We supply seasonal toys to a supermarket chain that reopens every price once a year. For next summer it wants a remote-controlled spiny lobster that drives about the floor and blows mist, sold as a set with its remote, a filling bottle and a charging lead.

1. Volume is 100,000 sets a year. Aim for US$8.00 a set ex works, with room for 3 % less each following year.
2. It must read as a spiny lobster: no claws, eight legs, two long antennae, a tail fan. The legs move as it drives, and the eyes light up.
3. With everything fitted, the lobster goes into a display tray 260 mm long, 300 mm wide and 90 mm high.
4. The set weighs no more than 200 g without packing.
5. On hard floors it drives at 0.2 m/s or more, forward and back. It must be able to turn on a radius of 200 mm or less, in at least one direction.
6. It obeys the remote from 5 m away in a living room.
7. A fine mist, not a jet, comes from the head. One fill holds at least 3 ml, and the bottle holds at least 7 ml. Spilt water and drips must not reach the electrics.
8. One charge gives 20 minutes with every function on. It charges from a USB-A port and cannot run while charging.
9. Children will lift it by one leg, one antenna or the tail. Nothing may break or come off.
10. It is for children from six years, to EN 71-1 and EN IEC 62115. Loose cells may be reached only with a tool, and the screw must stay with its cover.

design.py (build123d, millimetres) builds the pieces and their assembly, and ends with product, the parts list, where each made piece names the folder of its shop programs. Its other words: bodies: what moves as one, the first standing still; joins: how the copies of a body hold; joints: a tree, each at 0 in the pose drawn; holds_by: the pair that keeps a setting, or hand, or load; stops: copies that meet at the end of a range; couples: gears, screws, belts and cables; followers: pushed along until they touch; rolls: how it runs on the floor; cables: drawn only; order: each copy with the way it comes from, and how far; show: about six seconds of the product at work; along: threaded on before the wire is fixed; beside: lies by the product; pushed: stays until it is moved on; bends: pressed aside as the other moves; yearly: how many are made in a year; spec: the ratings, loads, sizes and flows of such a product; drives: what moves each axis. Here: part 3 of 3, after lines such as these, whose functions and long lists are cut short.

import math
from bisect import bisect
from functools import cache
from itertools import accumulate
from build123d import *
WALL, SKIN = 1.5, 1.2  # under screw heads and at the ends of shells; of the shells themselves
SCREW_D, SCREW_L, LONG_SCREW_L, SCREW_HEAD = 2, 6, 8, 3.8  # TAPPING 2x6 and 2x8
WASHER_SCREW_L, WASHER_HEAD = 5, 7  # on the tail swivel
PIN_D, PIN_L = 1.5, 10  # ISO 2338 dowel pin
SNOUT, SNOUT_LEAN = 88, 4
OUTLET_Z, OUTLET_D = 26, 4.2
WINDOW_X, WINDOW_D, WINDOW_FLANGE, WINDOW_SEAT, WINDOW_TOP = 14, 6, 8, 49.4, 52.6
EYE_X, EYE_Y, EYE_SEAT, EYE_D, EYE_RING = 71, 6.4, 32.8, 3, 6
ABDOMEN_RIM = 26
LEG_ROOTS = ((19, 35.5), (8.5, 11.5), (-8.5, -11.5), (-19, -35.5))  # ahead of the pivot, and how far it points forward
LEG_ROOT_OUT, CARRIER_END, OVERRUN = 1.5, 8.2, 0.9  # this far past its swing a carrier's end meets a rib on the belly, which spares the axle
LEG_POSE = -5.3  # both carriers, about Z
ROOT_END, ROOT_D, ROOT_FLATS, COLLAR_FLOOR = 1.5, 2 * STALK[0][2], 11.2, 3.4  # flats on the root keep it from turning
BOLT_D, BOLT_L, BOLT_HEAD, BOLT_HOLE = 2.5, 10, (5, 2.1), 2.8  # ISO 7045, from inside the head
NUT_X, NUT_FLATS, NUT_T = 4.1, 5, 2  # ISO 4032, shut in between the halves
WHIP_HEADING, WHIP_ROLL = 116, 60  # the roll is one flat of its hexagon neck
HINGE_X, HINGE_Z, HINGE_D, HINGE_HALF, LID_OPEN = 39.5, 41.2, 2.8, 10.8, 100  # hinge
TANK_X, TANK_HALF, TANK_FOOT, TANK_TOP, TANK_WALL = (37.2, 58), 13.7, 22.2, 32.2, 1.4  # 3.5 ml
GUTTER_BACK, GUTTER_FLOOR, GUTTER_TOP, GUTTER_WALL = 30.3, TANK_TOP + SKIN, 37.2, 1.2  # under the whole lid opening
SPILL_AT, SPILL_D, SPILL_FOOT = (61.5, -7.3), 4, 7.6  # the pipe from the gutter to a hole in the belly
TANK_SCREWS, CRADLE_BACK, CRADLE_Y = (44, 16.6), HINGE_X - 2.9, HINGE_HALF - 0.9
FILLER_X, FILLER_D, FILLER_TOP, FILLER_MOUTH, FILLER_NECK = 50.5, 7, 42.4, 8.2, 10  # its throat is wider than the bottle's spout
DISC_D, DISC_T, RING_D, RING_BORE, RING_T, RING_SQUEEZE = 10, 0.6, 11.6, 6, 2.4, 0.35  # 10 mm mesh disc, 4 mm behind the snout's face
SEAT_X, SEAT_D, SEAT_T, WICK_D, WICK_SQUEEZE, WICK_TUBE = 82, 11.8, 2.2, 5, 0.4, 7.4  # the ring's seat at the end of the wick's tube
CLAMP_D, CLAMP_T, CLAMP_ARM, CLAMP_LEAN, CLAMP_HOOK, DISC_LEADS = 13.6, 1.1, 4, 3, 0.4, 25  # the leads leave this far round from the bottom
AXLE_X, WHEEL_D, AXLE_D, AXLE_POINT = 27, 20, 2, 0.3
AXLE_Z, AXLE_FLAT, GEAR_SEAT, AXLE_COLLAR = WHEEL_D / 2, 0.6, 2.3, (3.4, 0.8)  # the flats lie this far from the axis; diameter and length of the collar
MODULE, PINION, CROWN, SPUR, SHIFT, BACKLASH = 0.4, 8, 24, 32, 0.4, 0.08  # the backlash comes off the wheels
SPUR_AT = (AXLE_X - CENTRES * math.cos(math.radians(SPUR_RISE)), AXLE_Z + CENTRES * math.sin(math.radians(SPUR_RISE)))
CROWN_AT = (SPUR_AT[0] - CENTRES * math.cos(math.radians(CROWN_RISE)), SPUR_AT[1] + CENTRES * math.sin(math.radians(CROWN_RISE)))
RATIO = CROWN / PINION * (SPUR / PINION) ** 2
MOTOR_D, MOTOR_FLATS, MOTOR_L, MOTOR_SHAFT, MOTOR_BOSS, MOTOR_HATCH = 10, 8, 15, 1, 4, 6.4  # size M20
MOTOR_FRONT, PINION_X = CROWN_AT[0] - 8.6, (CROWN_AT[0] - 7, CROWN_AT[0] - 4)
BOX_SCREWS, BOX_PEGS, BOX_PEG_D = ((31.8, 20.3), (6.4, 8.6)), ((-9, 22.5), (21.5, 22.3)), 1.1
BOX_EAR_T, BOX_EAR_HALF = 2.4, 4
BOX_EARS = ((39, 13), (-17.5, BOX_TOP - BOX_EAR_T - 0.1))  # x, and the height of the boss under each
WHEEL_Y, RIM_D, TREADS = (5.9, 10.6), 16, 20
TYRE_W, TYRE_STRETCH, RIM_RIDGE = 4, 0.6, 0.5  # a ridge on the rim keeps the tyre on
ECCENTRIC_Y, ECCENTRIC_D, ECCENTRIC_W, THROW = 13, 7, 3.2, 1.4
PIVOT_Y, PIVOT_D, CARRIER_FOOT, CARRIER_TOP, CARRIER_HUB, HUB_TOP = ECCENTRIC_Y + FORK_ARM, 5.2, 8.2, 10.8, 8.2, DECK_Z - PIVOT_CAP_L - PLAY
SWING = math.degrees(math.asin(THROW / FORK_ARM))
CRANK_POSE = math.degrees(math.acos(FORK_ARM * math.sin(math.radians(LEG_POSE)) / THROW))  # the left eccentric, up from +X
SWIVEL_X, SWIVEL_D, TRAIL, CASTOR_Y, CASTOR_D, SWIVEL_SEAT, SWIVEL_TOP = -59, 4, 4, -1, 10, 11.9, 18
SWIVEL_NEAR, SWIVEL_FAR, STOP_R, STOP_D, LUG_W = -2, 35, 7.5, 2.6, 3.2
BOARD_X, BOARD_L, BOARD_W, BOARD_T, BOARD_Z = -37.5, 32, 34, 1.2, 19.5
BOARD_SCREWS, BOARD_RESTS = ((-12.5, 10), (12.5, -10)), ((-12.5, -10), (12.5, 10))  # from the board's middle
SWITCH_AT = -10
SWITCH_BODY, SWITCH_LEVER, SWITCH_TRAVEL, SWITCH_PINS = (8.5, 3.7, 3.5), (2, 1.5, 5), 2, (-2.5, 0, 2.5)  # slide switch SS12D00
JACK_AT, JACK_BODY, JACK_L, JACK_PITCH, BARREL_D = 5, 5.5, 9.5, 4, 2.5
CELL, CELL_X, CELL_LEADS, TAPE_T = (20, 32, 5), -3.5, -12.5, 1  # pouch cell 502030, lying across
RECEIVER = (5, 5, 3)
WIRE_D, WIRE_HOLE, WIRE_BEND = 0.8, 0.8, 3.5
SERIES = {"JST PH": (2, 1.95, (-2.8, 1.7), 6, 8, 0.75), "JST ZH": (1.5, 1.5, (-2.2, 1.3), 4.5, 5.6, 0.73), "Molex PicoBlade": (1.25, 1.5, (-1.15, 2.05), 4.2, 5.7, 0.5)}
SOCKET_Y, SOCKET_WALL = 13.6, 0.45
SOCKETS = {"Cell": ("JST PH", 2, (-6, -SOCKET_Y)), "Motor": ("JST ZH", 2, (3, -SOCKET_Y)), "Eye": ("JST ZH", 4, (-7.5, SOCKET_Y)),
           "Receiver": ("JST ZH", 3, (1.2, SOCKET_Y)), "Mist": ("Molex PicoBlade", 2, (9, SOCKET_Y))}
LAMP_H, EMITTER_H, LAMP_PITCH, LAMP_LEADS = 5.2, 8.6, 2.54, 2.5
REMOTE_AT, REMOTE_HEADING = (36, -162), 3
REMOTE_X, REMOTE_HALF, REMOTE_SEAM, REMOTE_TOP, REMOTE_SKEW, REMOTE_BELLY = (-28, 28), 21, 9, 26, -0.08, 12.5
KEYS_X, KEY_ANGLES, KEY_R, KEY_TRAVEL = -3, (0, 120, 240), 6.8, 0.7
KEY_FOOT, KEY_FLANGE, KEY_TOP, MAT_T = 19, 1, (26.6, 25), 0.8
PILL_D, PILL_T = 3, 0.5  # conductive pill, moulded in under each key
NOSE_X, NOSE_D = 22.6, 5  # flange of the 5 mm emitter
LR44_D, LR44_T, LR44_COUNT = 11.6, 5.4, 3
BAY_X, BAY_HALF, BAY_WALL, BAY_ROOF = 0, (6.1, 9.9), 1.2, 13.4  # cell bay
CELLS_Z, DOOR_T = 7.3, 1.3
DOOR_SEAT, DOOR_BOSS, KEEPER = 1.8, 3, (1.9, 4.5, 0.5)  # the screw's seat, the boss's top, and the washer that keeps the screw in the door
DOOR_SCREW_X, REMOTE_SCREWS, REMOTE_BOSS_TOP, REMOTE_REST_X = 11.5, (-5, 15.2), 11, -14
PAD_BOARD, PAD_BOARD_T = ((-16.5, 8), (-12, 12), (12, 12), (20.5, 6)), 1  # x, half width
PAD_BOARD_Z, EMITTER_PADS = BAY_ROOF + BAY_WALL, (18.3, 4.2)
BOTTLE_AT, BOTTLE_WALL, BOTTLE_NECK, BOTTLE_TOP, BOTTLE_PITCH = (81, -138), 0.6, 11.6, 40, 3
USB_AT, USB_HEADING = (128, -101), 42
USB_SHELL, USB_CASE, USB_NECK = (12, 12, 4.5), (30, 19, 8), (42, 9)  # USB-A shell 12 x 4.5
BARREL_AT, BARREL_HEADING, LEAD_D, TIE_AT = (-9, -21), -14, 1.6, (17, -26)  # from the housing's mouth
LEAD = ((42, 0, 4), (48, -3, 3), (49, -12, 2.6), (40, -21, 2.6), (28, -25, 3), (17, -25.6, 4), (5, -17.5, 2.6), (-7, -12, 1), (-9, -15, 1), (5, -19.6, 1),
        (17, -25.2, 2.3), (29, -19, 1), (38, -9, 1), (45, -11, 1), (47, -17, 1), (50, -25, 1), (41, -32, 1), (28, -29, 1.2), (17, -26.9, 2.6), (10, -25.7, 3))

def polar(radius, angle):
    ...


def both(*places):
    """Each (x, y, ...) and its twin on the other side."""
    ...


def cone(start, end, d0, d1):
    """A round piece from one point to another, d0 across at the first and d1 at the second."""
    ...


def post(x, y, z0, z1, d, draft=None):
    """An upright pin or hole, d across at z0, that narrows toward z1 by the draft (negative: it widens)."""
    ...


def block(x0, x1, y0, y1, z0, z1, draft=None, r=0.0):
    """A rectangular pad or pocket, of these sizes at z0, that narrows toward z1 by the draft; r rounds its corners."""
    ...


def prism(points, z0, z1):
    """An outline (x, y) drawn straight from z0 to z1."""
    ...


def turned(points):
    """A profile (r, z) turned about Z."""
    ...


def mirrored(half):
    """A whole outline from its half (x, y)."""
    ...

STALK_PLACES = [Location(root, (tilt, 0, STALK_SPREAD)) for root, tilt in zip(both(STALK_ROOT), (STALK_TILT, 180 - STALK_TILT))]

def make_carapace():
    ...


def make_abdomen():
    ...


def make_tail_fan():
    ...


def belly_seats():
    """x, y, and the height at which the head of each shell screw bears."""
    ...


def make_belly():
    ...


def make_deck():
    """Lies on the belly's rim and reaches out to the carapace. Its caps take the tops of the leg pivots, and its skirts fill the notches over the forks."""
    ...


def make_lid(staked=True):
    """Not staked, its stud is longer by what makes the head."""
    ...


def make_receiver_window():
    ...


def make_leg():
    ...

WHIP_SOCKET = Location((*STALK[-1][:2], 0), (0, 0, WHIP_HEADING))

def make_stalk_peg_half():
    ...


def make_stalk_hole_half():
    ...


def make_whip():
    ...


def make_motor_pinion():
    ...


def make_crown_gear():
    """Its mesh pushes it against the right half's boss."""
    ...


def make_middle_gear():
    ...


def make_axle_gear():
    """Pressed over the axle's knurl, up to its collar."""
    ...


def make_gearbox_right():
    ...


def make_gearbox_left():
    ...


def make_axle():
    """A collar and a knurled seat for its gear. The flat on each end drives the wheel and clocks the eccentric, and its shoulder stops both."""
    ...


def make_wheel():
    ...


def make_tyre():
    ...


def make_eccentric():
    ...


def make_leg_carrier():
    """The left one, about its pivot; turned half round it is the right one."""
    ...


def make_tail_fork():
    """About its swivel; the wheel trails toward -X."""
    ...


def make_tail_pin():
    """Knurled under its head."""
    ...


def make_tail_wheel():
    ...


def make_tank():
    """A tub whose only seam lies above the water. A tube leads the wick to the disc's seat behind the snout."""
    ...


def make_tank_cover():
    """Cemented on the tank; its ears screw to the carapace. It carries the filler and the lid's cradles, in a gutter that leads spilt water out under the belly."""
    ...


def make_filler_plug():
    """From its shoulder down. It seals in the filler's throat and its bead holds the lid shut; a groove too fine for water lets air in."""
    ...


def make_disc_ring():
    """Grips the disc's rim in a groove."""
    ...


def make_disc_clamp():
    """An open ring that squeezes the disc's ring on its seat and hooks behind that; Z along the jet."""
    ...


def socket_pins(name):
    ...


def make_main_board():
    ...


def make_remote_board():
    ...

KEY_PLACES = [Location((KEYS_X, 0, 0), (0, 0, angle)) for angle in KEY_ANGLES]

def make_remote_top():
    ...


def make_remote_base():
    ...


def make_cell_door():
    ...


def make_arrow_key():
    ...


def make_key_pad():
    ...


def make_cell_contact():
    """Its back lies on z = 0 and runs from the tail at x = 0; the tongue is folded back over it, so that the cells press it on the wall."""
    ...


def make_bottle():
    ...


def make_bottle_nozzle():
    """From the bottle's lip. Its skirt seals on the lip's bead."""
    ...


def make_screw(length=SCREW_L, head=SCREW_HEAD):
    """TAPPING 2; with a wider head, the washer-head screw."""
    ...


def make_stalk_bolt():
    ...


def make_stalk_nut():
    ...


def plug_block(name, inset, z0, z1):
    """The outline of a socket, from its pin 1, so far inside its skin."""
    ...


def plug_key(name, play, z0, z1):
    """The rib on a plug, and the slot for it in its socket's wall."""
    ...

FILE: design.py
def make_socket(name):
    """Upright, seated on z = 0; its contacts are left out"""
    series, poles, _ = SOCKETS[name]
    pitch, _, _, high, _, hole = SERIES[series]
    with BuildPart() as socket:
        add([plug_block(name, 0, 0, high), *(post(k * pitch, 0, 0, -2.4, hole - 0.15, 0) for k in range(poles))])
        add([plug_block(name, SOCKET_WALL, 1.2, high), plug_key(name, 0.1, 1.6, high)], mode=Mode.SUBTRACT)
    return socket.part


def make_plug(name):
    """Placed as its socket is."""
    *_, high, top, _ = SERIES[SOCKETS[name][0]]
    with BuildPart() as plug:
        add([plug_block(name, SOCKET_WALL - 0.02, 1.2, top), plug_block(name, 0, top - 0.7, top), plug_key(name, 0, 2, top)])
    return plug.part


def make_key_pill():
    with BuildPart() as pill:
        Cylinder(PILL_D / 2, PILL_T, align=(Align.CENTER, Align.CENTER, Align.MIN))
    return pill.part


def make_keeper():
    bore, d, thick = KEEPER
    with BuildPart() as washer:
        add(turned([(bore / 2, 0), (d / 2, 0), (d / 2, thick), (bore / 2, thick)]))
    return washer.part


def make_pin():
    with BuildPart() as pin:
        Cylinder(PIN_D / 2, PIN_L, align=(Align.CENTER, Align.CENTER, Align.MIN))
        chamfer(pin.edges().filter_by(GeomType.CIRCLE), 0.15)
    return pin.part


def make_motor():
    """Its front on z = 0, the flats toward Y."""
    with BuildPart() as motor:
        with BuildSketch():
            Circle(MOTOR_D / 2)
            Rectangle(MOTOR_D, MOTOR_FLATS, mode=Mode.INTERSECT)
        extrude(amount=-MOTOR_L)
        add([post(0, 0, 0, 1, MOTOR_BOSS, 0), *(block(x - 0.15, x + 0.15, -0.6, 0.6, -MOTOR_L, -MOTOR_L - 2.4, 0) for x in (2.4, -2.4))])
        add(post(0, 0, 2, -MOTOR_L + 1, MOTOR_SHAFT + 0.06, 0), mode=Mode.SUBTRACT)
    return motor.part


def make_motor_shaft():
    with BuildPart() as shaft:
        add(post(0, 0, 1.05 - MOTOR_L, PINION_X[1] - MOTOR_FRONT, MOTOR_SHAFT, 0))
    return shaft.part


def make_capacitor():
    """A ceramic disc behind the motor, its leads on the terminals."""
    z = -MOTOR_L - 2.05
    with BuildPart() as capacitor:
        add([post(0, 5.2, z - 0.9, z + 0.6, 5, 0), *(cone((x, 0.3, z), (x * 0.5, 4, z), 0.4, 0.4) for x in (2.8, -2.8))])
        add([block(x - 0.3, x + 0.3, -0.6, 0.6, z + 1.6, z - 0.35, 0) for x in (2.85, -2.85)])  # solder
    return capacitor.part


def make_lamp(d, height):
    """A leaded lamp with its leads cropped, the flange on z = 0."""
    with BuildPart() as lamp:
        add([post(0, 0, 0, 1, d + 0.8, 0), post(0, 0, 1, height - d / 2, d, 0)])
        with Locations((0, 0, height - d / 2)):
            Sphere(d / 2, arc_size1=0, align=(Align.CENTER, Align.CENTER, Align.MIN))
        add([block(x - 0.25, x + 0.25, -0.25, 0.25, 0, -LAMP_LEADS, 0) for x in (LAMP_PITCH / 2, -LAMP_PITCH / 2)])
    return lamp.part


def make_receiver():
    """Its face on z = 0, the lens up, three leads toward -X."""
    x, y, z = RECEIVER
    with BuildPart() as receiver:
        add([block(-x / 2, x / 2, -y / 2, y / 2, 0, -z, 0), post(0, 0, 0, 1.2, 3.2, 25)])
        add([block(-x / 2 - 2.5, 0, k * 1.8 - 0.25, k * 1.8 + 0.25, -z + 0.8, -z + 0.4, 0) for k in (-1, 0, 1)])
    return receiver.part


def make_mist_disc():
    with BuildPart() as disc:
        add(turned([(0, 0), (DISC_D / 2, 0), (DISC_D / 2, DISC_T), (2.5, DISC_T), (2.5, 0.15), (1.25, 0.15), (0, 0.35)]))
    return disc.part


def make_wick():
    """Squeezed between the tank's back and the disc."""
    with BuildPart() as wick:
        add(post(0, 0, TANK_X[0] + TANK_WALL - WICK_SQUEEZE - SEAT_X, (RING_T - DISC_T - RING_SQUEEZE) / 2, WICK_D, 0))
    return wick.part


def make_cell():
    with BuildPart() as cell:
        Box(*CELL, align=(Align.CENTER, Align.CENTER, Align.MIN))
        fillet(cell.edges().filter_by(Axis.Y), CELL[2] * 0.3)
    return cell.part


def make_cell_tape():
    with BuildPart() as tape:
        Box(CELL[0] - 4, CELL[1] - 4, TAPE_T, align=(Align.CENTER, Align.CENTER, Align.MIN))
    return tape.part


def make_slide_switch_body():
    (length, width, high), (x, y, _) = SWITCH_BODY, SWITCH_LEVER
    with BuildPart() as body:
        with Locations((0, 0, high / 2)):
            Box(length - 0.4, width - 0.4, high)  # base
        with Locations((0, 0, high / 2 + 0.4)):
            Box(length, width, high - 0.8)  # steel frame folded round it
        with Locations((0, 0, high)):
            Box(x + SWITCH_TRAVEL + 0.2, y + 0.2, 2, mode=Mode.SUBTRACT)
        with Locations(*[(pin, 0, -1.2) for pin in SWITCH_PINS]):
            Box(0.6, 0.4, 4)
    return body.part


def make_slide_switch_lever():
    """At the -X end of its travel: off, and the cell on the charging jack."""
    x, y, out = SWITCH_LEVER
    with BuildPart() as lever:
        with Locations((-SWITCH_TRAVEL / 2, 0, SWITCH_BODY[2] - 0.95)):
            Box(x, y, out + 0.95, align=(Align.CENTER, Align.CENTER, Align.MIN))
    return lever.part


def make_jack():
    """An upright socket for a 2.5 x 0.7 barrel plug, seated on z = 0."""
    with BuildPart() as jack:
        add([post(0, 0, 0, JACK_L, JACK_BODY, 0), *(block(x - 0.15, x + 0.15, -0.4, 0.4, 0, -2.2, 0) for x in (JACK_PITCH / 2, -JACK_PITCH / 2))])
        add(post(0, 0, 1.5, JACK_L, BARREL_D + 0.2, 0), mode=Mode.SUBTRACT)
        add(post(0, 0, 1, JACK_L - 1.5, 0.65, 0))
    return jack.part


def make_button_cell():
    with BuildPart() as cell:
        add(turned([(0, 0), (LR44_D / 2, 0), (LR44_D / 2, LR44_T - 0.8), (4.6, LR44_T - 0.5), (4.4, LR44_T), (0, LR44_T)]))
    return cell.part


def make_charger_case():
    """The ribbed housing of the charging lead, lying on the floor, from its mouth along +X."""
    (length, width, high), (reach, neck) = USB_CASE, USB_NECK
    with BuildPart() as case:
        with BuildSketch():
            Polygon(*mirrored([(0, width / 2 - 3), (2.5, width / 2), (length - 2, width / 2), (length + 3, neck / 2), (reach, neck / 2)])[::-1], align=None)
        extrude(amount=high)
        chamfer(case.edges().filter_by(Plane.XY), 1)
        zigzag = [(0, -width), (0, -5), (2, -2.5), (-0.5, 0), (2, 2.5), (0, 5), (0, width)]
        add([prism([*((x + a, b) for a, b in zigzag), *((x + 3 + a, b) for a, b in zigzag[::-1])], high - 0.7, high) for x in (3, 11.5, 20)], mode=Mode.SUBTRACT)
        add([post(x, 0, high - 0.8, high, d, 0) for x, d in ((26.5, 3.2), (30.5, 2.2), (33.5, 1.2))], mode=Mode.SUBTRACT)
        add([block(reach - 4, reach, y - 0.4, y + 0.4, high - 1.5, high, 0) for y in (1.6, -1.6)], mode=Mode.SUBTRACT)
        add(make_charger_plug(), mode=Mode.SUBTRACT)
    return case.part


def make_charger_plug():
    length, width, high = USB_SHELL
    z = USB_CASE[2] / 2
    with BuildPart() as plug:
        add([block(-length, 4, -width / 2, width / 2, z - high / 2, z + high / 2, 0), block(3, 5, -width / 2 - 1, width / 2 + 1, z - high / 2, z + high / 2, 0)])
        add([block(-length, -3, 0.3 - width / 2, width / 2 - 0.3, z - 0.1, z + high / 2 - 0.3, 0),
             *(block(-7, -4.8, y - 1.2, y + 1.2, z, z + high, 0) for y in (3, -3))], mode=Mode.SUBTRACT)
    return plug.part


def make_lead_tie():
    with BuildPart() as tie:
        with Locations(Location((0, 0, 3.4), (0, 90, 0))):
            Torus(2.9, 0.5)
    return tie.part


def make_barrel_grip():
    with BuildPart() as grip:
        add(turned([(0, 0), (3, 0), (3, 7), (2.2, 12.5), (1.7, 12.5), (1.7, 13.2), (2, 13.2), (1.8, 15), (0, 15)]))
        add(make_barrel_tip(), mode=Mode.SUBTRACT)
    return grip.part


def make_barrel_tip():
    with BuildPart() as tip:
        add(turned([(0, 4), (1.8, 4), (1.8, 2), (BARREL_D / 2, 2), (BARREL_D / 2, -10), (0.4, -10), (0.4, -3), (0, -3)]))
    return tip.part


# ---------------------------------------------------------------- places

HERE, FLAT, AHEAD, UPSIDE_DOWN = Location(), Rot(90, 0, 0), Rot(0, 90, 0), Rot(180, 0, 0)
MOTOR_PLACE = Pos(MOTOR_FRONT, 0, CROWN_AT[1]) * AHEAD
CARRIER_PLACES = [Location((AXLE_X, side * PIVOT_Y, 0), (0, 0, LEG_POSE + turn)) for side, turn in ((1, 0), (-1, 180))]
FORK_PLACE = Pos(SWIVEL_X)
SWITCH_PLACE = Pos(BOARD_X + SWITCH_AT, 0, BOARD_Z) * Rot(0, 0, 90) * UPSIDE_DOWN
SOCKET_PLACES = {name: Pos(BOARD_X + x, y, BOARD_Z + BOARD_T) for name, (*_, (x, y)) in SOCKETS.items()}
DISC_X = SEAT_X + (RING_T - DISC_T - RING_SQUEEZE) / 2
RECEIVER_Z = WINDOW_SEAT - 1.2
REMOTE, USB = Location((*REMOTE_AT, 0), (0, 0, REMOTE_HEADING)), Location((*USB_AT, 0), (0, 0, USB_HEADING))
BARREL = Location((*BARREL_AT, 3), (0, 0, BARREL_HEADING))


def on_shaft(at, y=0.0):
    """The place of a wheel whose shaft crosses the lobster at (x, z)."""
    return Pos(at[0], y, at[1]) * FLAT


def on_axle(side, y):
    """On one end of the axle: Z outward, Y toward its flat."""
    return Pos(AXLE_X, side * y, AXLE_Z) * Rot(0, 90 - side * 90 - CRANK_POSE, 0) * Rot(-side * 90, 0, 0)


def point(place, *local):
    return [round(v, 2) for v in (place * Pos(*local)).position]


def way(place, *local):
    return [round(v, 4) for v in (place * Pos(*local)).position - place.position]


if __name__ == "__main__":
    screw, bolt, nut, pin, leg, whip, carrier = make_screw(), make_stalk_bolt(), make_stalk_nut(), make_pin(), make_leg(), make_whip(), make_leg_carrier()
    wheel, tyre, eccentric, eye = make_wheel(), make_tyre(), make_eccentric(), make_lamp(EYE_D, LAMP_H)
    key, pill, contact, button_cell, long_screw = make_arrow_key(), make_key_pill(), make_cell_contact(), make_button_cell(), make_screw(LONG_SCREW_L)
    assembly = Compound(children=[
        HERE * make_belly(),  # Belly-1
        HERE * make_deck(),  # Deck-1
        HERE * make_carapace(),  # Carapace-1
        HERE * make_abdomen(),  # Abdomen-1
        HERE * make_tail_fan(),  # Tail fan-1
        HERE * make_lid(),  # Lid-1
        Pos(WINDOW_X, 0, WINDOW_SEAT) * make_receiver_window(),  # Receiver window-1
        *[place * make_stalk_peg_half() for place in STALK_PLACES],  # Stalk peg half
        *[place * make_stalk_hole_half() for place in STALK_PLACES],  # Stalk hole half
        *[place * Pos(NUT_X) * AHEAD * Rot(0, 0, 90) * nut for place in STALK_PLACES],  # Stalk nut
        *[place * Pos(ROOT_END - COLLAR_FLOOR) * Rot(0, -90, 0) * bolt for place in STALK_PLACES],  # Stalk bolt
        *[place * WHIP_SOCKET * Rot(-side * WHIP_ROLL, 0, 0) * whip for place, side in zip(STALK_PLACES, (1, -1))],  # Antenna whip
        *[place * carrier for place in CARRIER_PLACES],  # Leg carrier
        *[place * Location((x, LEG_ROOT_OUT, 0), (0, 0, 90 - ahead)) * leg for place in CARRIER_PLACES for x, ahead in LEG_ROOTS],  # Leg
        FLAT * make_gearbox_left(),  # Gearbox left-1
        FLAT * make_gearbox_right(),  # Gearbox right-1
        MOTOR_PLACE * make_motor(),  # Motor-1
        MOTOR_PLACE * make_motor_shaft(),  # Motor shaft-1
        MOTOR_PLACE * make_capacitor(),  # Motor capacitor-1
        Pos(PINION_X[0], 0, CROWN_AT[1]) * AHEAD * Rot(0, 0, 180 / PINION) * make_motor_pinion(),  # Motor pinion-1
        on_shaft(CROWN_AT) * make_crown_gear(),  # Crown gear-1
        on_shaft(SPUR_AT) * make_middle_gear(),  # Middle gear-1
        on_shaft((AXLE_X, AXLE_Z)) * make_axle_gear(),  # Axle gear-1
        on_axle(-1, 0) * make_axle(),  # Axle-1

        *[on_shaft(at, PIN_L / 2) * pin for at in (CROWN_AT, SPUR_AT)],  # Pin
        FORK_PLACE * on_shaft((-TRAIL, CASTOR_D / 2), CASTOR_Y + PIN_L / 2) * make_tail_pin(),  # Tail pin-1
        *[on_axle(side, WHEEL_Y[0]) * wheel for side in (1, -1)],  # Wheel
        *[Pos(AXLE_X, side * (WHEEL_Y[1] - TYRE_W), AXLE_Z) * Rot(-side * 90, 0, 0) * tyre for side in (1, -1)],  # Tyre
        *[on_axle(side, ECCENTRIC_Y) * eccentric for side in (1, -1)],  # Eccentric
        FORK_PLACE * make_tail_fork(),  # Tail fork-1
        FORK_PLACE * on_shaft((-TRAIL, CASTOR_D / 2), CASTOR_Y) * make_tail_wheel(),  # Tail wheel-1
        HERE * make_tank(),  # Tank-1
        HERE * make_tank_cover(),  # Tank cover-1
        Pos(FILLER_X, 0, FILLER_TOP) * make_filler_plug(),  # Filler plug-1
        Pos(SEAT_X, 0, OUTLET_Z) * AHEAD * make_wick(),  # Wick-1
        Pos(SEAT_X - RING_SQUEEZE / 2, 0, OUTLET_Z) * AHEAD * make_disc_ring(),  # Disc ring-1
        Pos(DISC_X, 0, OUTLET_Z) * AHEAD * make_mist_disc(),  # Mist disc-1
        Pos(SEAT_X, 0, OUTLET_Z) * AHEAD * make_disc_clamp(),  # Disc clamp-1
        *[Pos(x, y, EYE_SEAT - 1) * eye for x, y in both((EYE_X, EYE_Y))],  # Eye lamp
        Pos(WINDOW_X, 0, RECEIVER_Z) * make_receiver(),  # Receiver-1
        Pos(BOARD_X, 0, BOARD_Z) * make_main_board(),  # Main board-1
        SWITCH_PLACE * make_slide_switch_body(),  # Slide switch-1
        SWITCH_PLACE * make_slide_switch_lever(),  # Slide switch lever-1
        Pos(BOARD_X + JACK_AT, 0, BOARD_Z) * Rot(0, 0, 90) * UPSIDE_DOWN * make_jack(),  # Charging jack-1
        SOCKET_PLACES["Cell"] * make_socket("Cell"),  # Cell socket-1
        SOCKET_PLACES["Cell"] * make_plug("Cell"),  # Cell plug-1
        SOCKET_PLACES["Motor"] * make_socket("Motor"),  # Motor socket-1
        SOCKET_PLACES["Motor"] * make_plug("Motor"),  # Motor plug-1
        SOCKET_PLACES["Eye"] * make_socket("Eye"),  # Eye socket-1
        SOCKET_PLACES["Eye"] * make_plug("Eye"),  # Eye plug-1
        SOCKET_PLACES["Receiver"] * make_socket("Receiver"),  # Receiver socket-1
        SOCKET_PLACES["Receiver"] * make_plug("Receiver"),  # Receiver plug-1
        SOCKET_PLACES["Mist"] * make_socket("Mist"),  # Mist socket-1
        SOCKET_PLACES["Mist"] * make_plug("Mist"),  # Mist plug-1
        Pos(CELL_X, 0, ABDOMEN_RIM) * make_cell_tape(),  # Cell tape-1
        Pos(CELL_X, 0, ABDOMEN_RIM + TAPE_T) * make_cell(),  # Lithium cell-1
        *[Pos(*seat) * UPSIDE_DOWN * long_screw for seat in belly_seats()[:4]],  # Shell screw
        *[Pos(*seat) * UPSIDE_DOWN * long_screw for seat in belly_seats()[4:]],  # Tail screw
        *[on_shaft(at, -WALL) * screw for at in BOX_SCREWS],  # Gearbox screw
        *[Pos(x, 0, z + BOX_EAR_T) * long_screw for x, z in BOX_EARS],  # Gearbox ear screw
        *[Pos(BOARD_X + x, y, BOARD_Z + BOARD_T) * screw for x, y in BOARD_SCREWS],  # Board screw
        *[Pos(x, y, TANK_TOP) * UPSIDE_DOWN * screw for x, y in both(TANK_SCREWS)],  # Tank screw
        *[Pos(x, y, ABDOMEN_RIM) * screw for x, y in both((AXLE_X, PIVOT_Y))],  # Deck screw
        Pos(SWIVEL_X, 0, SWIVEL_TOP) * make_screw(WASHER_SCREW_L, WASHER_HEAD),  # Washer screw-1
        REMOTE * make_remote_base(),  # Remote base-1
        REMOTE * make_remote_top(),  # Remote top-1
        REMOTE * make_cell_door(),  # Cell door-1
        REMOTE * Pos(0, 0, PAD_BOARD_Z) * make_remote_board(),  # Remote board-1
        REMOTE * Pos(KEYS_X, 0, PAD_BOARD_Z + PAD_BOARD_T) * make_key_pad(),  # Key pad-1
        *[REMOTE * place * Pos(KEY_R, 0, PAD_BOARD_Z + PAD_BOARD_T + KEY_TRAVEL) * pill for place in KEY_PLACES],  # Key pill
        *[REMOTE * place * key for place in KEY_PLACES],  # Arrow key
        REMOTE * Pos(NOSE_X, 0, REMOTE_SEAM) * AHEAD * Rot(0, 0, 90) * make_lamp(NOSE_D, EMITTER_H),  # Infrared emitter-1
        *[REMOTE * Plane((BAY_X, side * BAY_HALF[1], PAD_BOARD_Z + PAD_BOARD_T + 1), (0, 0, -1), (0, -side, 0)).location * contact for side in (1, -1)],  # Cell contact
        *[REMOTE * on_shaft((BAY_X, CELLS_Z), (LR44_COUNT / 2 - k) * LR44_T) * button_cell for k in range(LR44_COUNT)],  # Button cell
        *[REMOTE * Pos(*seat) * UPSIDE_DOWN * screw for seat in (*both((*REMOTE_SCREWS, REMOTE_BOSS_TOP - WALL)), (DOOR_SCREW_X, 0, DOOR_SEAT))],  # Remote screw
        REMOTE * Pos(DOOR_SCREW_X, 0, PAD_BOARD_Z + PAD_BOARD_T) * screw,  # Remote screw-4
        REMOTE * Pos(DOOR_SCREW_X, 0, DOOR_BOSS) * make_keeper(),  # Door screw washer-1
        Pos(*BOTTLE_AT) * make_bottle(),  # Bottle-1
        Pos(*BOTTLE_AT, BOTTLE_TOP) * make_bottle_nozzle(),  # Bottle nozzle-1
        USB * make_charger_case(),  # Charger housing-1
        USB * make_charger_plug(),  # Charger USB plug-1
        USB * BARREL * AHEAD * make_barrel_grip(),  # Charger barrel grip-1
        USB * BARREL * AHEAD * make_barrel_tip(),  # Charger barrel tip-1
        USB * Pos(*TIE_AT) * make_lead_tie(),  # Lead tie-1
    ])

# ---------------------------------------------------------------- the product

UP, DOWN, FORE, AFT, LEFT, RIGHT = [0, 0, 1], [0, 0, -1], [1, 0, 0], [-1, 0, 0], [0, 1, 0], [0, -1, 0]
YELLOW, GREY, WHITE, BLACK = "#f9bf0c plastic", "#85868b plastic", "white plastic", "black plastic"
MOTOR = "flat brushed DC motor M20, 10 x 8 x 15, 3.7 V, 12000 rpm loaded, 0.2 A, stall 0.8 mNm"
SWITCH = "slide switch SPDT, 8.5 x 3.7, 2 mm travel, lever 5"
CHARGER = "USB charging lead for one lithium cell, 4.2 V 200 mA, 2.5 mm barrel plug"


def made(name, material, finish, **more):
    return {name: {"folder": name.lower().replace(" ", "_"), "material": material, "finish": finish, **more}}


def bought(name, what, material, finish, grams, **more):
    return {name: {"bought": what, "material": material, "finish": finish, "grams": grams, **more}}


def copies(name, *numbers):
    return [f"{name}-{k}" for k in numbers]


def put(names, direction=None, travel=25, **more):
    return {"put": names if isinstance(names, list) else [names], **({"from": direction, "travel": travel} if direction else {}), **more}


def group(name, *steps):
    return {"group": name, "steps": list(steps)}


def hinge(name, on, moves, at, axis, **more):
    return {"name": name, "type": "hinge", "on": on, "moves": moves, "at": list(at), "axis": axis, **more}


def cable(points, colour, d=WIRE_D):
    """Each point with the way of the arc through it and its two neighbours."""
    legs = [Vector(b) - Vector(a) for a, b in zip(points, points[1:])]
    ways = [legs[0], *(a.normalized() * b.length + b.normalized() * a.length for a, b in zip(legs, legs[1:])), legs[-1]]
    return {"d": d, "finish": colour, "through": [["frame", [round(v, 2) for v in p], [round(v, 3) for v in w.normalized()]] for p, w in zip(points, ways)]}


def wire(name, pin, colour, *points):
    """Up from its place in a plug, and over in a bend toward the first point."""
    x, y = socket_pins(name)[pin]
    top = Vector(BOARD_X + x, y, BOARD_Z + BOARD_T + SERIES[SOCKETS[name][0]][4])
    toward = Vector(points[0][0] - top.X, points[0][1] - top.Y).normalized()
    bend = [top + toward * (WIRE_BEND - run) + Vector(0, 0, 1 + rise) for run, rise in (polar(WIRE_BEND, angle) for angle in (0, 35, 70))]
    return cable([*map(tuple, (top, *bend)), *points], colour)


def eye_wire(side, k):
    """Over the cell, inside the rear boss, and along the deck beside the tank."""
    pin = k + (0 if side > 0 else 2)
    start = [(-39 + 1.2 * pin, 8.5 - 0.3 * pin, 33.5 - 0.2 * pin), (-22, 2 + side * 5, 36 - k)]
    lane = [(-5, 8, 35), (11, 8, 34), (21, 12, 30.5), (31, 17.5, 29), (45, 18.5, 28.8), (57, 17.5, 28.8), (63, 14.5, 27.6)]
    x, y, z = EYE_X + (k - 0.5) * LAMP_PITCH, side * EYE_Y, EYE_SEAT - 1 - LAMP_LEADS
    end = [(x - 3.6 - k, y + side * 4, z - 3.8 - 0.9 * k), (x - 0.9, y + side, z - 3), (x, y, z - 0.8), (x, y, z)]
    return wire("Eye", pin, POLES[k], *start, *((x, side * y, z - k) for x, y, z in lane), *end)


def mist_wire(pin):
    """It dips under the disc, so that drops fall off."""
    k = 1 - pin  # the first wire lies on top
    lane = [(-19, 14.5, 33), (-8, 15.5, 34.5), (9, 17.3, 33), (21, 19, 29), (32, 19.8, 27), (45, 20.3, 26.9), (57, 19.2, 26.9), (64, 16, 27)]
    disc = Pos(DISC_X + 0.4, 0, OUTLET_Z) * AHEAD * Rot(0, 0, DISC_LEADS)
    return wire("Mist", pin, POLES[pin], *((x + k, y + 0.5 * k, z + 0.8 * k) for x, y, z in lane), (66.5 + k, 11, 22 - k), (72, 7 + k, 19), (78, 4 + k, 18.2),
                *(point(disc, r, 0.9 * k - 0.45, z) for r, z in ((8.2, -1.2), (6.6, 0), (DISC_D / 2, 0))))


def antenna(k, place):
    top = way(place, 0, 0, 1)
    return [group(f"antenna {k}", put(f"Stalk hole half-{k}"), put([f"Antenna whip-{k}", f"Stalk nut-{k}"], top, 15), put(f"Stalk peg half-{k}", top, 15)),
            put(f"@antenna {k}", way(place, *FORE), 12), put(f"Stalk bolt-{k}", way(place, *AFT), 12)]


POLES = ("red plastic", BLACK, "yellow plastic")  # plus, minus, signal
CHARGER_COPIES = ["Charger housing-1", "Charger USB plug-1", "Charger barrel grip-1", "Charger barrel tip-1"]
LEG_RANGE = [round(end * (SWING + OVERRUN) - LEG_POSE, 2) for end in (-1, 1)]

product = {
    "name": "Remote-controlled spiny lobster toy with mist sprayer",
    "yearly": 100000,
    "pieces": {
        **made("Belly", "ABS", YELLOW), **made("Deck", "ABS", YELLOW),
        **made("Carapace", "ABS", "#9b72c4 paint"), **made("Abdomen", "ABS", "#a0805c paint"),
        **made("Tail fan", "ABS", "#ec941c paint"), **made("Lid", "ABS", "#ad50e2 plastic", set=True), **made("Receiver window", "PC", BLACK),
        **made("Stalk peg half", "ABS", "#f2bc3c plastic"), **made("Stalk hole half", "ABS", "#f2bc3c plastic"), **made("Antenna whip", "TPE", "#bd2462 plastic"),
        **made("Leg", "PP", YELLOW), **made("Leg carrier", "acetal (POM)", YELLOW),
        **made("Gearbox left", "acetal (POM)", BLACK), **made("Gearbox right", "acetal (POM)", BLACK),
        **made("Motor pinion", "acetal (POM)", WHITE), **made("Crown gear", "PA6", WHITE), **made("Middle gear", "PA6", WHITE), **made("Axle gear", "PA6", WHITE),
        **made("Axle", "bolt steel 23MnB4", "nickel"), **made("Wheel", "ABS", BLACK), **made("Tyre", "TPE", "black rubber"), **made("Eccentric", "PA6", WHITE),
        **made("Tail fork", "acetal (POM)", YELLOW), **made("Tail wheel", "TPU", "black rubber"), **made("Tail pin", "cold-heading steel C10C", "nickel"),
        **made("Tank", "ABS", WHITE), **made("Tank cover", "ABS", WHITE), **made("Disc clamp", "acetal (POM)", WHITE),
        **made("Filler plug", "silicone", "#e8e8e8 rubber"), **made("Disc ring", "silicone", "#e8e8e8 rubber"),
        **made("Main board", "FR4", "green"), **made("Remote board", "FR4", "green"),
        **made("Remote top", "ABS", GREY), **made("Remote base", "ABS", GREY), **made("Cell door", "ABS", GREY), **made("Arrow key", "ABS", GREY),
        **made("Key pad", "silicone", "#d0d0d0 rubber"), **made("Cell contact", "spring steel", "nickel", flexible=True),
        **made("Bottle", "LDPE", "#e6e4e6 plastic"), **made("Bottle nozzle", "LDPE", "#e6e4e6 plastic"),
        **{name: {"bought": f"TAPPING {SCREW_D}x{SCREW_L}"} for name in ("Deck screw", "Gearbox screw", "Board screw", "Tank screw", "Remote screw")},
        **bought("Washer screw", "washer-head tapping screw 2 x 5, head 7", "steel", "zinc steel", 0.3,
                 threads=[{"male": True, "d": SCREW_D, "pitch": -0.9, "from": [0, 0, 0], "to": [0, 0, -WASHER_SCREW_L]}]),
        **{name: {"bought": f"TAPPING {SCREW_D}x{LONG_SCREW_L}"} for name in ("Shell screw", "Tail screw", "Gearbox ear screw")},
        "Stalk bolt": {"bought": f"ISO7045 M{BOLT_D}x{BOLT_L}"}, "Stalk nut": {"bought": f"ISO4032 M{BOLT_D}"},
        **{f"{name} {part}": {"bought": f"{series} {what}, {poles} poles", "material": "PA6", "finish": WHITE, "grams": 0.04 * poles}
           for name, (series, poles, _) in SOCKETS.items() for part, what in (("socket", "upright board header"), ("plug", "crimp housing"))},
        **bought("Door screw washer", "nylon retaining washer for a 2 mm screw, 4.5 x 0.5", "PA6", WHITE, 0.01),
        "Pin": {"bought": f"ISO2338 {PIN_D}x{PIN_L}"},
        **bought("Motor", MOTOR, "steel", "zinc steel", 4.1), **bought("Motor shaft", MOTOR, "steel", "steel", 0.11),
        **bought("Motor capacitor", "ceramic disc capacitor 100 nF 50 V", "ceramic", "#c8862a plastic", 0.1),
        **bought("Mist disc", "piezo mesh atomiser disc 10 mm, 160 kHz, 80 Vpp, 1.5 W, with potted leads", "stainless steel", "stainless steel", 0.25),
        **bought("Wick", "humidifier wick, 5 mm fibre rod", "felt", "white felt", 0.2),
        **bought("Eye lamp", "water-clear red LED, 3 mm, 2 V 10 mA", "epoxy", "clear", 0.1),
        **bought("Receiver", "infrared receiver module 38 kHz, 2.7 to 5.5 V", "epoxy", BLACK, 0.3),
        **bought("Slide switch", SWITCH, "zinc steel", "zinc steel", 0.24), **bought("Slide switch lever", SWITCH, "pom", BLACK, 0.04),
        **bought("Charging jack", "upright DC barrel socket 2.5 x 0.7, for boards, 1 A", "PBT", BLACK, 0.4),
        **bought("Lithium cell", "lithium pouch cell 502030, 3.7 V, 0.25 Ah, with protection board (1.5 A) and thermistor", "cell in aluminium foil", "aluminium", 5.8),
        **bought("Cell tape", "double-sided foam tape 1 mm", "foam", "white", 0.05),
        **bought("Infrared emitter", "infrared LED 940 nm, 5 mm, dark lens, 100 mA", "epoxy", BLACK, 0.3),
        **bought("Key pill", "conductive carbon pill for key pads, 3 x 0.5, 100 ohms", "silicone", "black rubber", 0.005),
        **bought("Button cell", "alkaline button cell LR44, 1.5 V", "steel", "nickel", 1.9),
        **bought("Charger housing", CHARGER, "ABS", BLACK, 8), **bought("Charger USB plug", CHARGER, "steel", "nickel", 1.5),
        **bought("Charger barrel grip", CHARGER, "PVC", BLACK, 0.8), **bought("Charger barrel tip", CHARGER, "brass", "nickel", 0.4),
        **bought("Lead tie", "wire twist tie", "PVC", BLACK, 0.1),
    },
    "bodies": {
        "frame": ["Belly-1"],
        "axle": ["Axle-1", "Axle gear-1", *copies("Wheel", 1, 2), *copies("Tyre", 1, 2), *copies("Eccentric", 1, 2)],
        "middle gear": ["Middle gear-1"], "crown gear": ["Crown gear-1"], "rotor": ["Motor shaft-1", "Motor pinion-1"],
        "left legs": ["Leg carrier-1", *copies("Leg", 1, 2, 3, 4)], "right legs": ["Leg carrier-2", *copies("Leg", 5, 6, 7, 8)],
        "tail fork": ["Tail fork-1", "Tail pin-1", "Washer screw-1"], "tail wheel": ["Tail wheel-1"],
        "lid": ["Lid-1", "Filler plug-1"], "switch lever": ["Slide switch lever-1"],
        **{f"key {k}": [f"Arrow key-{k}"] for k in (1, 2, 3)},
    },
    # The gears are greased, the glue between ABS pieces is solvent cement, and the whips are held by their flanges between the halves of each stalk.
    # The tail fork's stem and seat take a dab of silicone grease, so that it swivels under the tail's small weight.
    "joins": [
        *([name, "Axle-1", "press"] for name in ("Axle gear-1", *copies("Wheel", 1, 2), *copies("Eccentric", 1, 2))),
        *([f"Tyre-{k}", f"Wheel-{k}", "press"] for k in (1, 2)),  # stretched over the rim's ridge
        ["Motor pinion-1", "Motor shaft-1", "press"], ["Motor capacitor-1", "Motor-1", "solder"],
        ["Tail pin-1", "Tail fork-1", "press"], *([f"Pin-{k}", "Gearbox left-1", "press"] for k in (1, 2)),
        *([f"Leg-{k + 1}", f"Leg carrier-{k // 4 + 1}", "press"] for k in range(8)),
        *([f"Stalk peg half-{k}", f"Stalk hole half-{k}", "glue"] for k in (1, 2)),
        *([name, "Carapace-1", "glue"] for name in ("Receiver window-1", *copies("Eye lamp", 1, 2))),
        ["Receiver-1", "Receiver window-1", "glue"], ["Tank cover-1", "Tank-1", "glue"], ["Lid-1", "Filler plug-1", "stake"], ["Disc clamp-1", "Tank-1", "snap"],
        ["Slide switch-1", "Main board-1", "solder"], ["Charging jack-1", "Main board-1", "solder"],
        *(join for name in SOCKETS for join in ([f"{name} socket-1", "Main board-1", "solder"], [f"{name} plug-1", f"{name} socket-1", "press"])),
        ["Cell tape-1", "Deck-1", "glue"], ["Lithium cell-1", "Cell tape-1", "glue"],
        *([f"Cell contact-{k}", "Remote board-1", "solder"] for k in (1, 2)),
        *(["Key pad-1", name, "overmould"] for name in copies("Key pill", 1, 2, 3)),
        ["Bottle nozzle-1", "Bottle-1", "snap"],
    ],
    "joints": [
        hinge("axle", "frame", "axle", (AXLE_X, 0, AXLE_Z), LEFT),
        hinge("middle gear", "frame", "middle gear", (SPUR_AT[0], 0, SPUR_AT[1]), LEFT),
        hinge("crown gear", "frame", "crown gear", (CROWN_AT[0], 0, CROWN_AT[1]), LEFT),
        hinge("motor", "frame", "rotor", (MOTOR_FRONT, 0, CROWN_AT[1]), FORE),
        hinge("left legs", "frame", "left legs", (AXLE_X, PIVOT_Y, CARRIER_TOP), UP, range=LEG_RANGE),
        hinge("right legs", "frame", "right legs", (AXLE_X, -PIVOT_Y, CARRIER_TOP), UP, range=LEG_RANGE),
        hinge("tail swivel", "frame", "tail fork", (SWIVEL_X, 0, SWIVEL_SEAT + 3), UP, range=[SWIVEL_NEAR, SWIVEL_FAR]),
        hinge("tail wheel", "tail fork", "tail wheel", point(FORK_PLACE, -TRAIL, CASTOR_Y, CASTOR_D / 2), way(FORK_PLACE, *LEFT)),
        hinge("lid", "frame", "lid", (HINGE_X, 0, HINGE_Z), RIGHT, range=[0, LID_OPEN], holds_by=["Filler plug-1", "Tank cover-1"]),
        {"name": "power switch", "type": "slide", "on": "frame", "moves": "switch lever", "at": point(SWITCH_PLACE, 0, 0, SWITCH_BODY[2] / 2),
         "axis": way(SWITCH_PLACE, 1, 0, 0), "range": [0, SWITCH_TRAVEL]},
        *({"name": name, "type": "slide", "on": "frame", "moves": f"key {k + 1}", "at": point(REMOTE * KEY_PLACES[k], KEY_R, 0, KEY_TOP[1] - 2), "axis": DOWN,
           "range": [0, KEY_TRAVEL], "holds_by": [f"Arrow key-{k + 1}", "Key pad-1"]} for k, name in enumerate(("mist key", "forward key", "reverse key"))),
    ],
    "stops": [{"joint": "tail swivel", "at": at, "between": ["Tail fork-1", "Belly-1"]} for at in (SWIVEL_NEAR, SWIVEL_FAR)]
    + [{"joint": name, "at": at, "between": [f"Leg carrier-{k}", "Belly-1"]} for k, name in ((1, "left legs"), (2, "right legs")) for at in LEG_RANGE]
    + [{"joint": "lid", "at": LID_OPEN, "between": ["Lid-1", "Carapace-1"]}],
    "couples": [
        {"follows": "middle gear", "drive": "axle", "ratio": -SPUR / PINION, "between": ["Middle gear-1", "Axle gear-1"]},
        {"follows": "crown gear", "drive": "middle gear", "ratio": -SPUR / PINION, "between": ["Crown gear-1", "Middle gear-1"]},
        {"follows": "motor", "drive": "crown gear", "ratio": -CROWN / PINION, "between": ["Motor pinion-1", "Crown gear-1"]},
    ],
    "followers": [{"joint": name, "between": [f"Leg carrier-{k}", f"Eccentric-{k}"], "pushed": True} for k, name in ((1, "left legs"), (2, "right legs"))],
    "bends": [["Key pad-1", f"Arrow key-{k}"] for k in (1, 2, 3)],
    # 0.2 mNm running and 0.7 at stall behind its fuse, through 48 to 1 at 55 %; 250 rpm rolls it at 0.26 m/s
    "drives": [{"joint": "axle", "by": ["Motor-1", "Motor shaft-1"], "rated": 0.005, "peak": 0.018, "speed": 12000 / RATIO * 6}],
    "rolls": {"along": FORE, "wheels": [["axle", "Tyre-1"], ["axle", "Tyre-2"], ["tail wheel", "Tail wheel-1"]], "driven_by": "axle"},
    "beside": ["Remote base-1", "Bottle-1", "Bottle nozzle-1", "Charger housing-1", "Lead tie-1"],
    # Rails. Lobster: 3.7 V from the pouch cell, 0.62 A with all running, by the plug "Cell" and the slide switch, whose other side leads to the
    # charging jack (4.2 V, 0.2 A). Remote: 4.5 V from three LR44, 100 mA in pulses.
    # Motor: bridge Q2 to Q5, 0.2 A, plug "Motor"; stalled it takes 0.6 A, which trips the resettable fuse F1 (holds 0.25 A).
    # Mist disc: Q1 and the tapped inductor L1 give 80 Vpp and 1.1 W at 160 kHz for 0.4 A, through a blocking capacitor, plug "Mist".
    # Eye lamps: from the switch through 220 ohms each, plug "Eye". Receiver: filtered supply and an input of U1, plug "Receiver".
    # Emitter: Q1 of the remote, its own pair. U1 stops the motor 0.3 s after the last signal, and the mist after 30 s;
    # The cell's protection board reads its thermistor, so it has two leads. Each lead is crimped in its plug, and soldered and glued at its far end.
    "cables": [
        *(eye_wire(side, k) for side in (1, -1) for k in (0, 1)), mist_wire(0), mist_wire(1),
        *(wire("Receiver", k, POLES[k], (-29 + 1.5 * k, 10.5 + y / 2, 37 - 0.5 * k), (-16, 4 + y, 43), (2, y, 45),
               (WINDOW_X - RECEIVER[0], y, RECEIVER_Z - RECEIVER[2] + 0.6)) for k, y in enumerate((-1.8, 0, 1.8))),
        *(wire("Cell", k, POLES[k], (-35 + 2 * k, y, 33.5 - 0.6 * k), (-22, y, 30.5), (CELL_X - CELL[0] / 2, y, ABDOMEN_RIM + TAPE_T + CELL[2] / 2))
          for k, y in enumerate((CELL_LEADS - 0.7, CELL_LEADS + 0.7))),
        *(wire("Motor", k, POLES[k], (-27.5 + k, -10.6 - k, 29.5), (-21, -8.5 - 1.5 * k, 24.3), (-17, -6.5 - 1.5 * k, z + 1.5 + 2 * k),
               (-14.2, -3.3, z), (MOTOR_FRONT - MOTOR_L - 2, -0.6, z)) for k, z in enumerate((CROWN_AT[1] + 2.4, CROWN_AT[1] - 2.4))),
        *(cable([point(REMOTE, x, side * y, z)
                 for x, y, z in ((*EMITTER_PADS, PAD_BOARD_Z), (17.3, 3.4, 12), (17.9, 2, 9.9), (NOSE_X - LAMP_LEADS, LAMP_PITCH / 2, REMOTE_SEAM))], colour)
          for side, colour in ((1, "red plastic"), (-1, BLACK))),
        cable([*(point(USB, *p) for p in LEAD), point(USB * BARREL, 15, 0, 0)], "black rubber", LEAD_D),
    ],
    "order": [
        put("Belly-1"),
        group("castor", put("Tail fork-1"), put("Tail wheel-1", DOWN, 12), put("Tail pin-1", way(FORK_PLACE, *RIGHT), 12)),
        put("@castor", DOWN), put("Washer screw-1", UP),
        group("gearbox", put("Gearbox left-1"), put(copies("Pin", 1, 2), RIGHT, 12), put("Middle gear-1", RIGHT, 12),
              group("axle", put("Axle-1"), put("Axle gear-1", LEFT, 20)), put("@axle", RIGHT),
              group("motor", put(["Motor-1", "Motor shaft-1"]), put("Motor pinion-1", FORE, 8)), put("@motor", RIGHT, 15),
              put("Crown gear-1", RIGHT, 12), put("Gearbox right-1", RIGHT), put(copies("Gearbox screw", 1, 2), RIGHT, 15), put("Motor capacitor-1", AFT, 10),
              *(step for k, out in ((1, LEFT), (2, RIGHT)) for step in (
                  group(f"wheel {k}", put(f"Wheel-{k}"), put(f"Tyre-{k}", out, 8)), put(f"@wheel {k}", out, 12), put(f"Eccentric-{k}", out, 8)))),
        put("@gearbox", UP, 35), put(copies("Gearbox ear screw", 1, 2), UP),
        put(copies("Leg carrier", 1, 2), UP), put(copies("Leg", *range(1, 9)), UP),
        group("board", put("Main board-1"), put(["Slide switch-1", "Slide switch lever-1"], DOWN, 8), put("Charging jack-1", DOWN, 8),
              put([f"{name} socket-1" for name in SOCKETS], UP, 8)),
        put("@board", UP), put(copies("Board screw", 1, 2), UP), put("Motor plug-1", UP, 10),
        put("Deck-1", UP), put(copies("Deck screw", 1, 2), UP), put("Cell tape-1", UP), put("Lithium cell-1", UP),
        group("head", put("Carapace-1"), put("Receiver window-1", DOWN, 40), put("Receiver-1", DOWN, 40),
              *(step for k, place in enumerate(STALK_PLACES, 1) for step in antenna(k, place)), put(copies("Eye lamp", 1, 2), DOWN),
              group("lid", put("Lid-1"), put("Filler plug-1", DOWN, 8)),
              put("@lid", turn={"at": [HINGE_X, 0, HINGE_Z], "axis": RIGHT, "angle": 80}, path=[[12, 0, -3.5], [0, 0, 25]]),
              group("tank", put("Tank-1"), put("Tank cover-1", UP, 28), put("Wick-1", FORE, 50),
                    group("disc", put("Mist disc-1"), put("Disc ring-1", in_place="opened")), put("@disc", FORE, 8),  # stretched over the disc
                    put("Disc clamp-1", FORE, 8)),
              put("@tank", DOWN, 35), put(copies("Tank screw", 1, 2), DOWN)),
        put("@head", UP, 40), put(copies("Shell screw", 1, 2, 3, 4), DOWN),
        put([f"{name} plug-1" for name in ("Eye", "Receiver", "Mist")], UP, 10), put("Cell plug-1", UP, 10),  # the board still lies open, and the cell comes last
        put("Abdomen-1", path=[[-10, 0, 0], [0, 0, 35]]), put("Tail fan-1", AFT, 20), put(copies("Tail screw", 1, 2), DOWN),
        group("remote", put("Remote base-1"), put(copies("Cell contact", 1, 2), DOWN), put("Infrared emitter-1", UP, 15),
              put("Remote board-1", UP, 10), put("Remote screw-4", UP, 10),
              group("key pad", put("Key pad-1"), put(copies("Key pill", 1, 2, 3), DOWN, 5)), put("@key pad", UP, 10),
              group("remote top", put("Remote top-1"), put(copies("Arrow key", 1, 2, 3), DOWN)), put("@remote top", UP), put(copies("Remote screw", 1, 2), DOWN),
              *(put(f"Button cell-{k}", DOWN, 20) for k in (1, 3, 2)), put("Door screw washer-1", DOWN, 10),
              put("Cell door-1", turn={"at": point(REMOTE, BAY_X - BAY_HALF[0] - 1.2, 0, DOOR_T), "axis": way(REMOTE, 0, 1, 0), "angle": 30},
                  path=[way(REMOTE, 2.5, 0, -1.5), [0, 0, -15]]),
              put("Remote screw-3", DOWN, 10)),
        put("@remote", UP, 40),
        group("bottle", put("Bottle-1"), put("Bottle nozzle-1", UP, 10)), put("@bottle", UP, 60),
        put(CHARGER_COPIES, UP), put("Lead tie-1", in_place="tied"),
    ],
    "show": [
        {"move": {"lid": LID_OPEN}, "seconds": 0.7}, {"move": {"lid": 0, "power switch": SWITCH_TRAVEL}, "seconds": 0.7}, {"light": True, "seconds": 0.3},
        {"move": {"mist key": KEY_TRAVEL}, "seconds": 0.2}, {"move": {"mist key": 0, "forward key": KEY_TRAVEL}, "seconds": 0.2},
        {"move": {"axle": 1080}, "seconds": 2.2, "steady": True},
        {"move": {"forward key": 0, "reverse key": KEY_TRAVEL, "tail swivel": SWIVEL_FAR}, "seconds": 0.4}, {"move": {"axle": 360}, "seconds": 1.6, "steady": True},
    ],
    "spec": {"grams": 145, "volts": 3.7, "watts": 2.3, "run_hours": 0.33,
             "loads": [{"in": "Bottle-1", "bar": 0.5}],  # a hand's hard squeeze
             "flows": [{"of": "water", "in": [FILLER_X, 0, FILLER_TOP - 0.5], "out": [FILLER_X, WICK_D + 2, TANK_FOOT + 4], "open": {"lid": LID_OPEN}, "bore": 6},
                       {"of": "spilt water", "in": [*SPILL_AT, GUTTER_FLOOR - 0.5], "out": [*SPILL_AT, SPILL_FOOT + 0.5], "bore": 3},
                       {"of": "mist", "in": [DISC_X + 2, 0, OUTLET_Z], "out": [SNOUT - 1.5, 0, OUTLET_Z], "bore": 4}]},
}
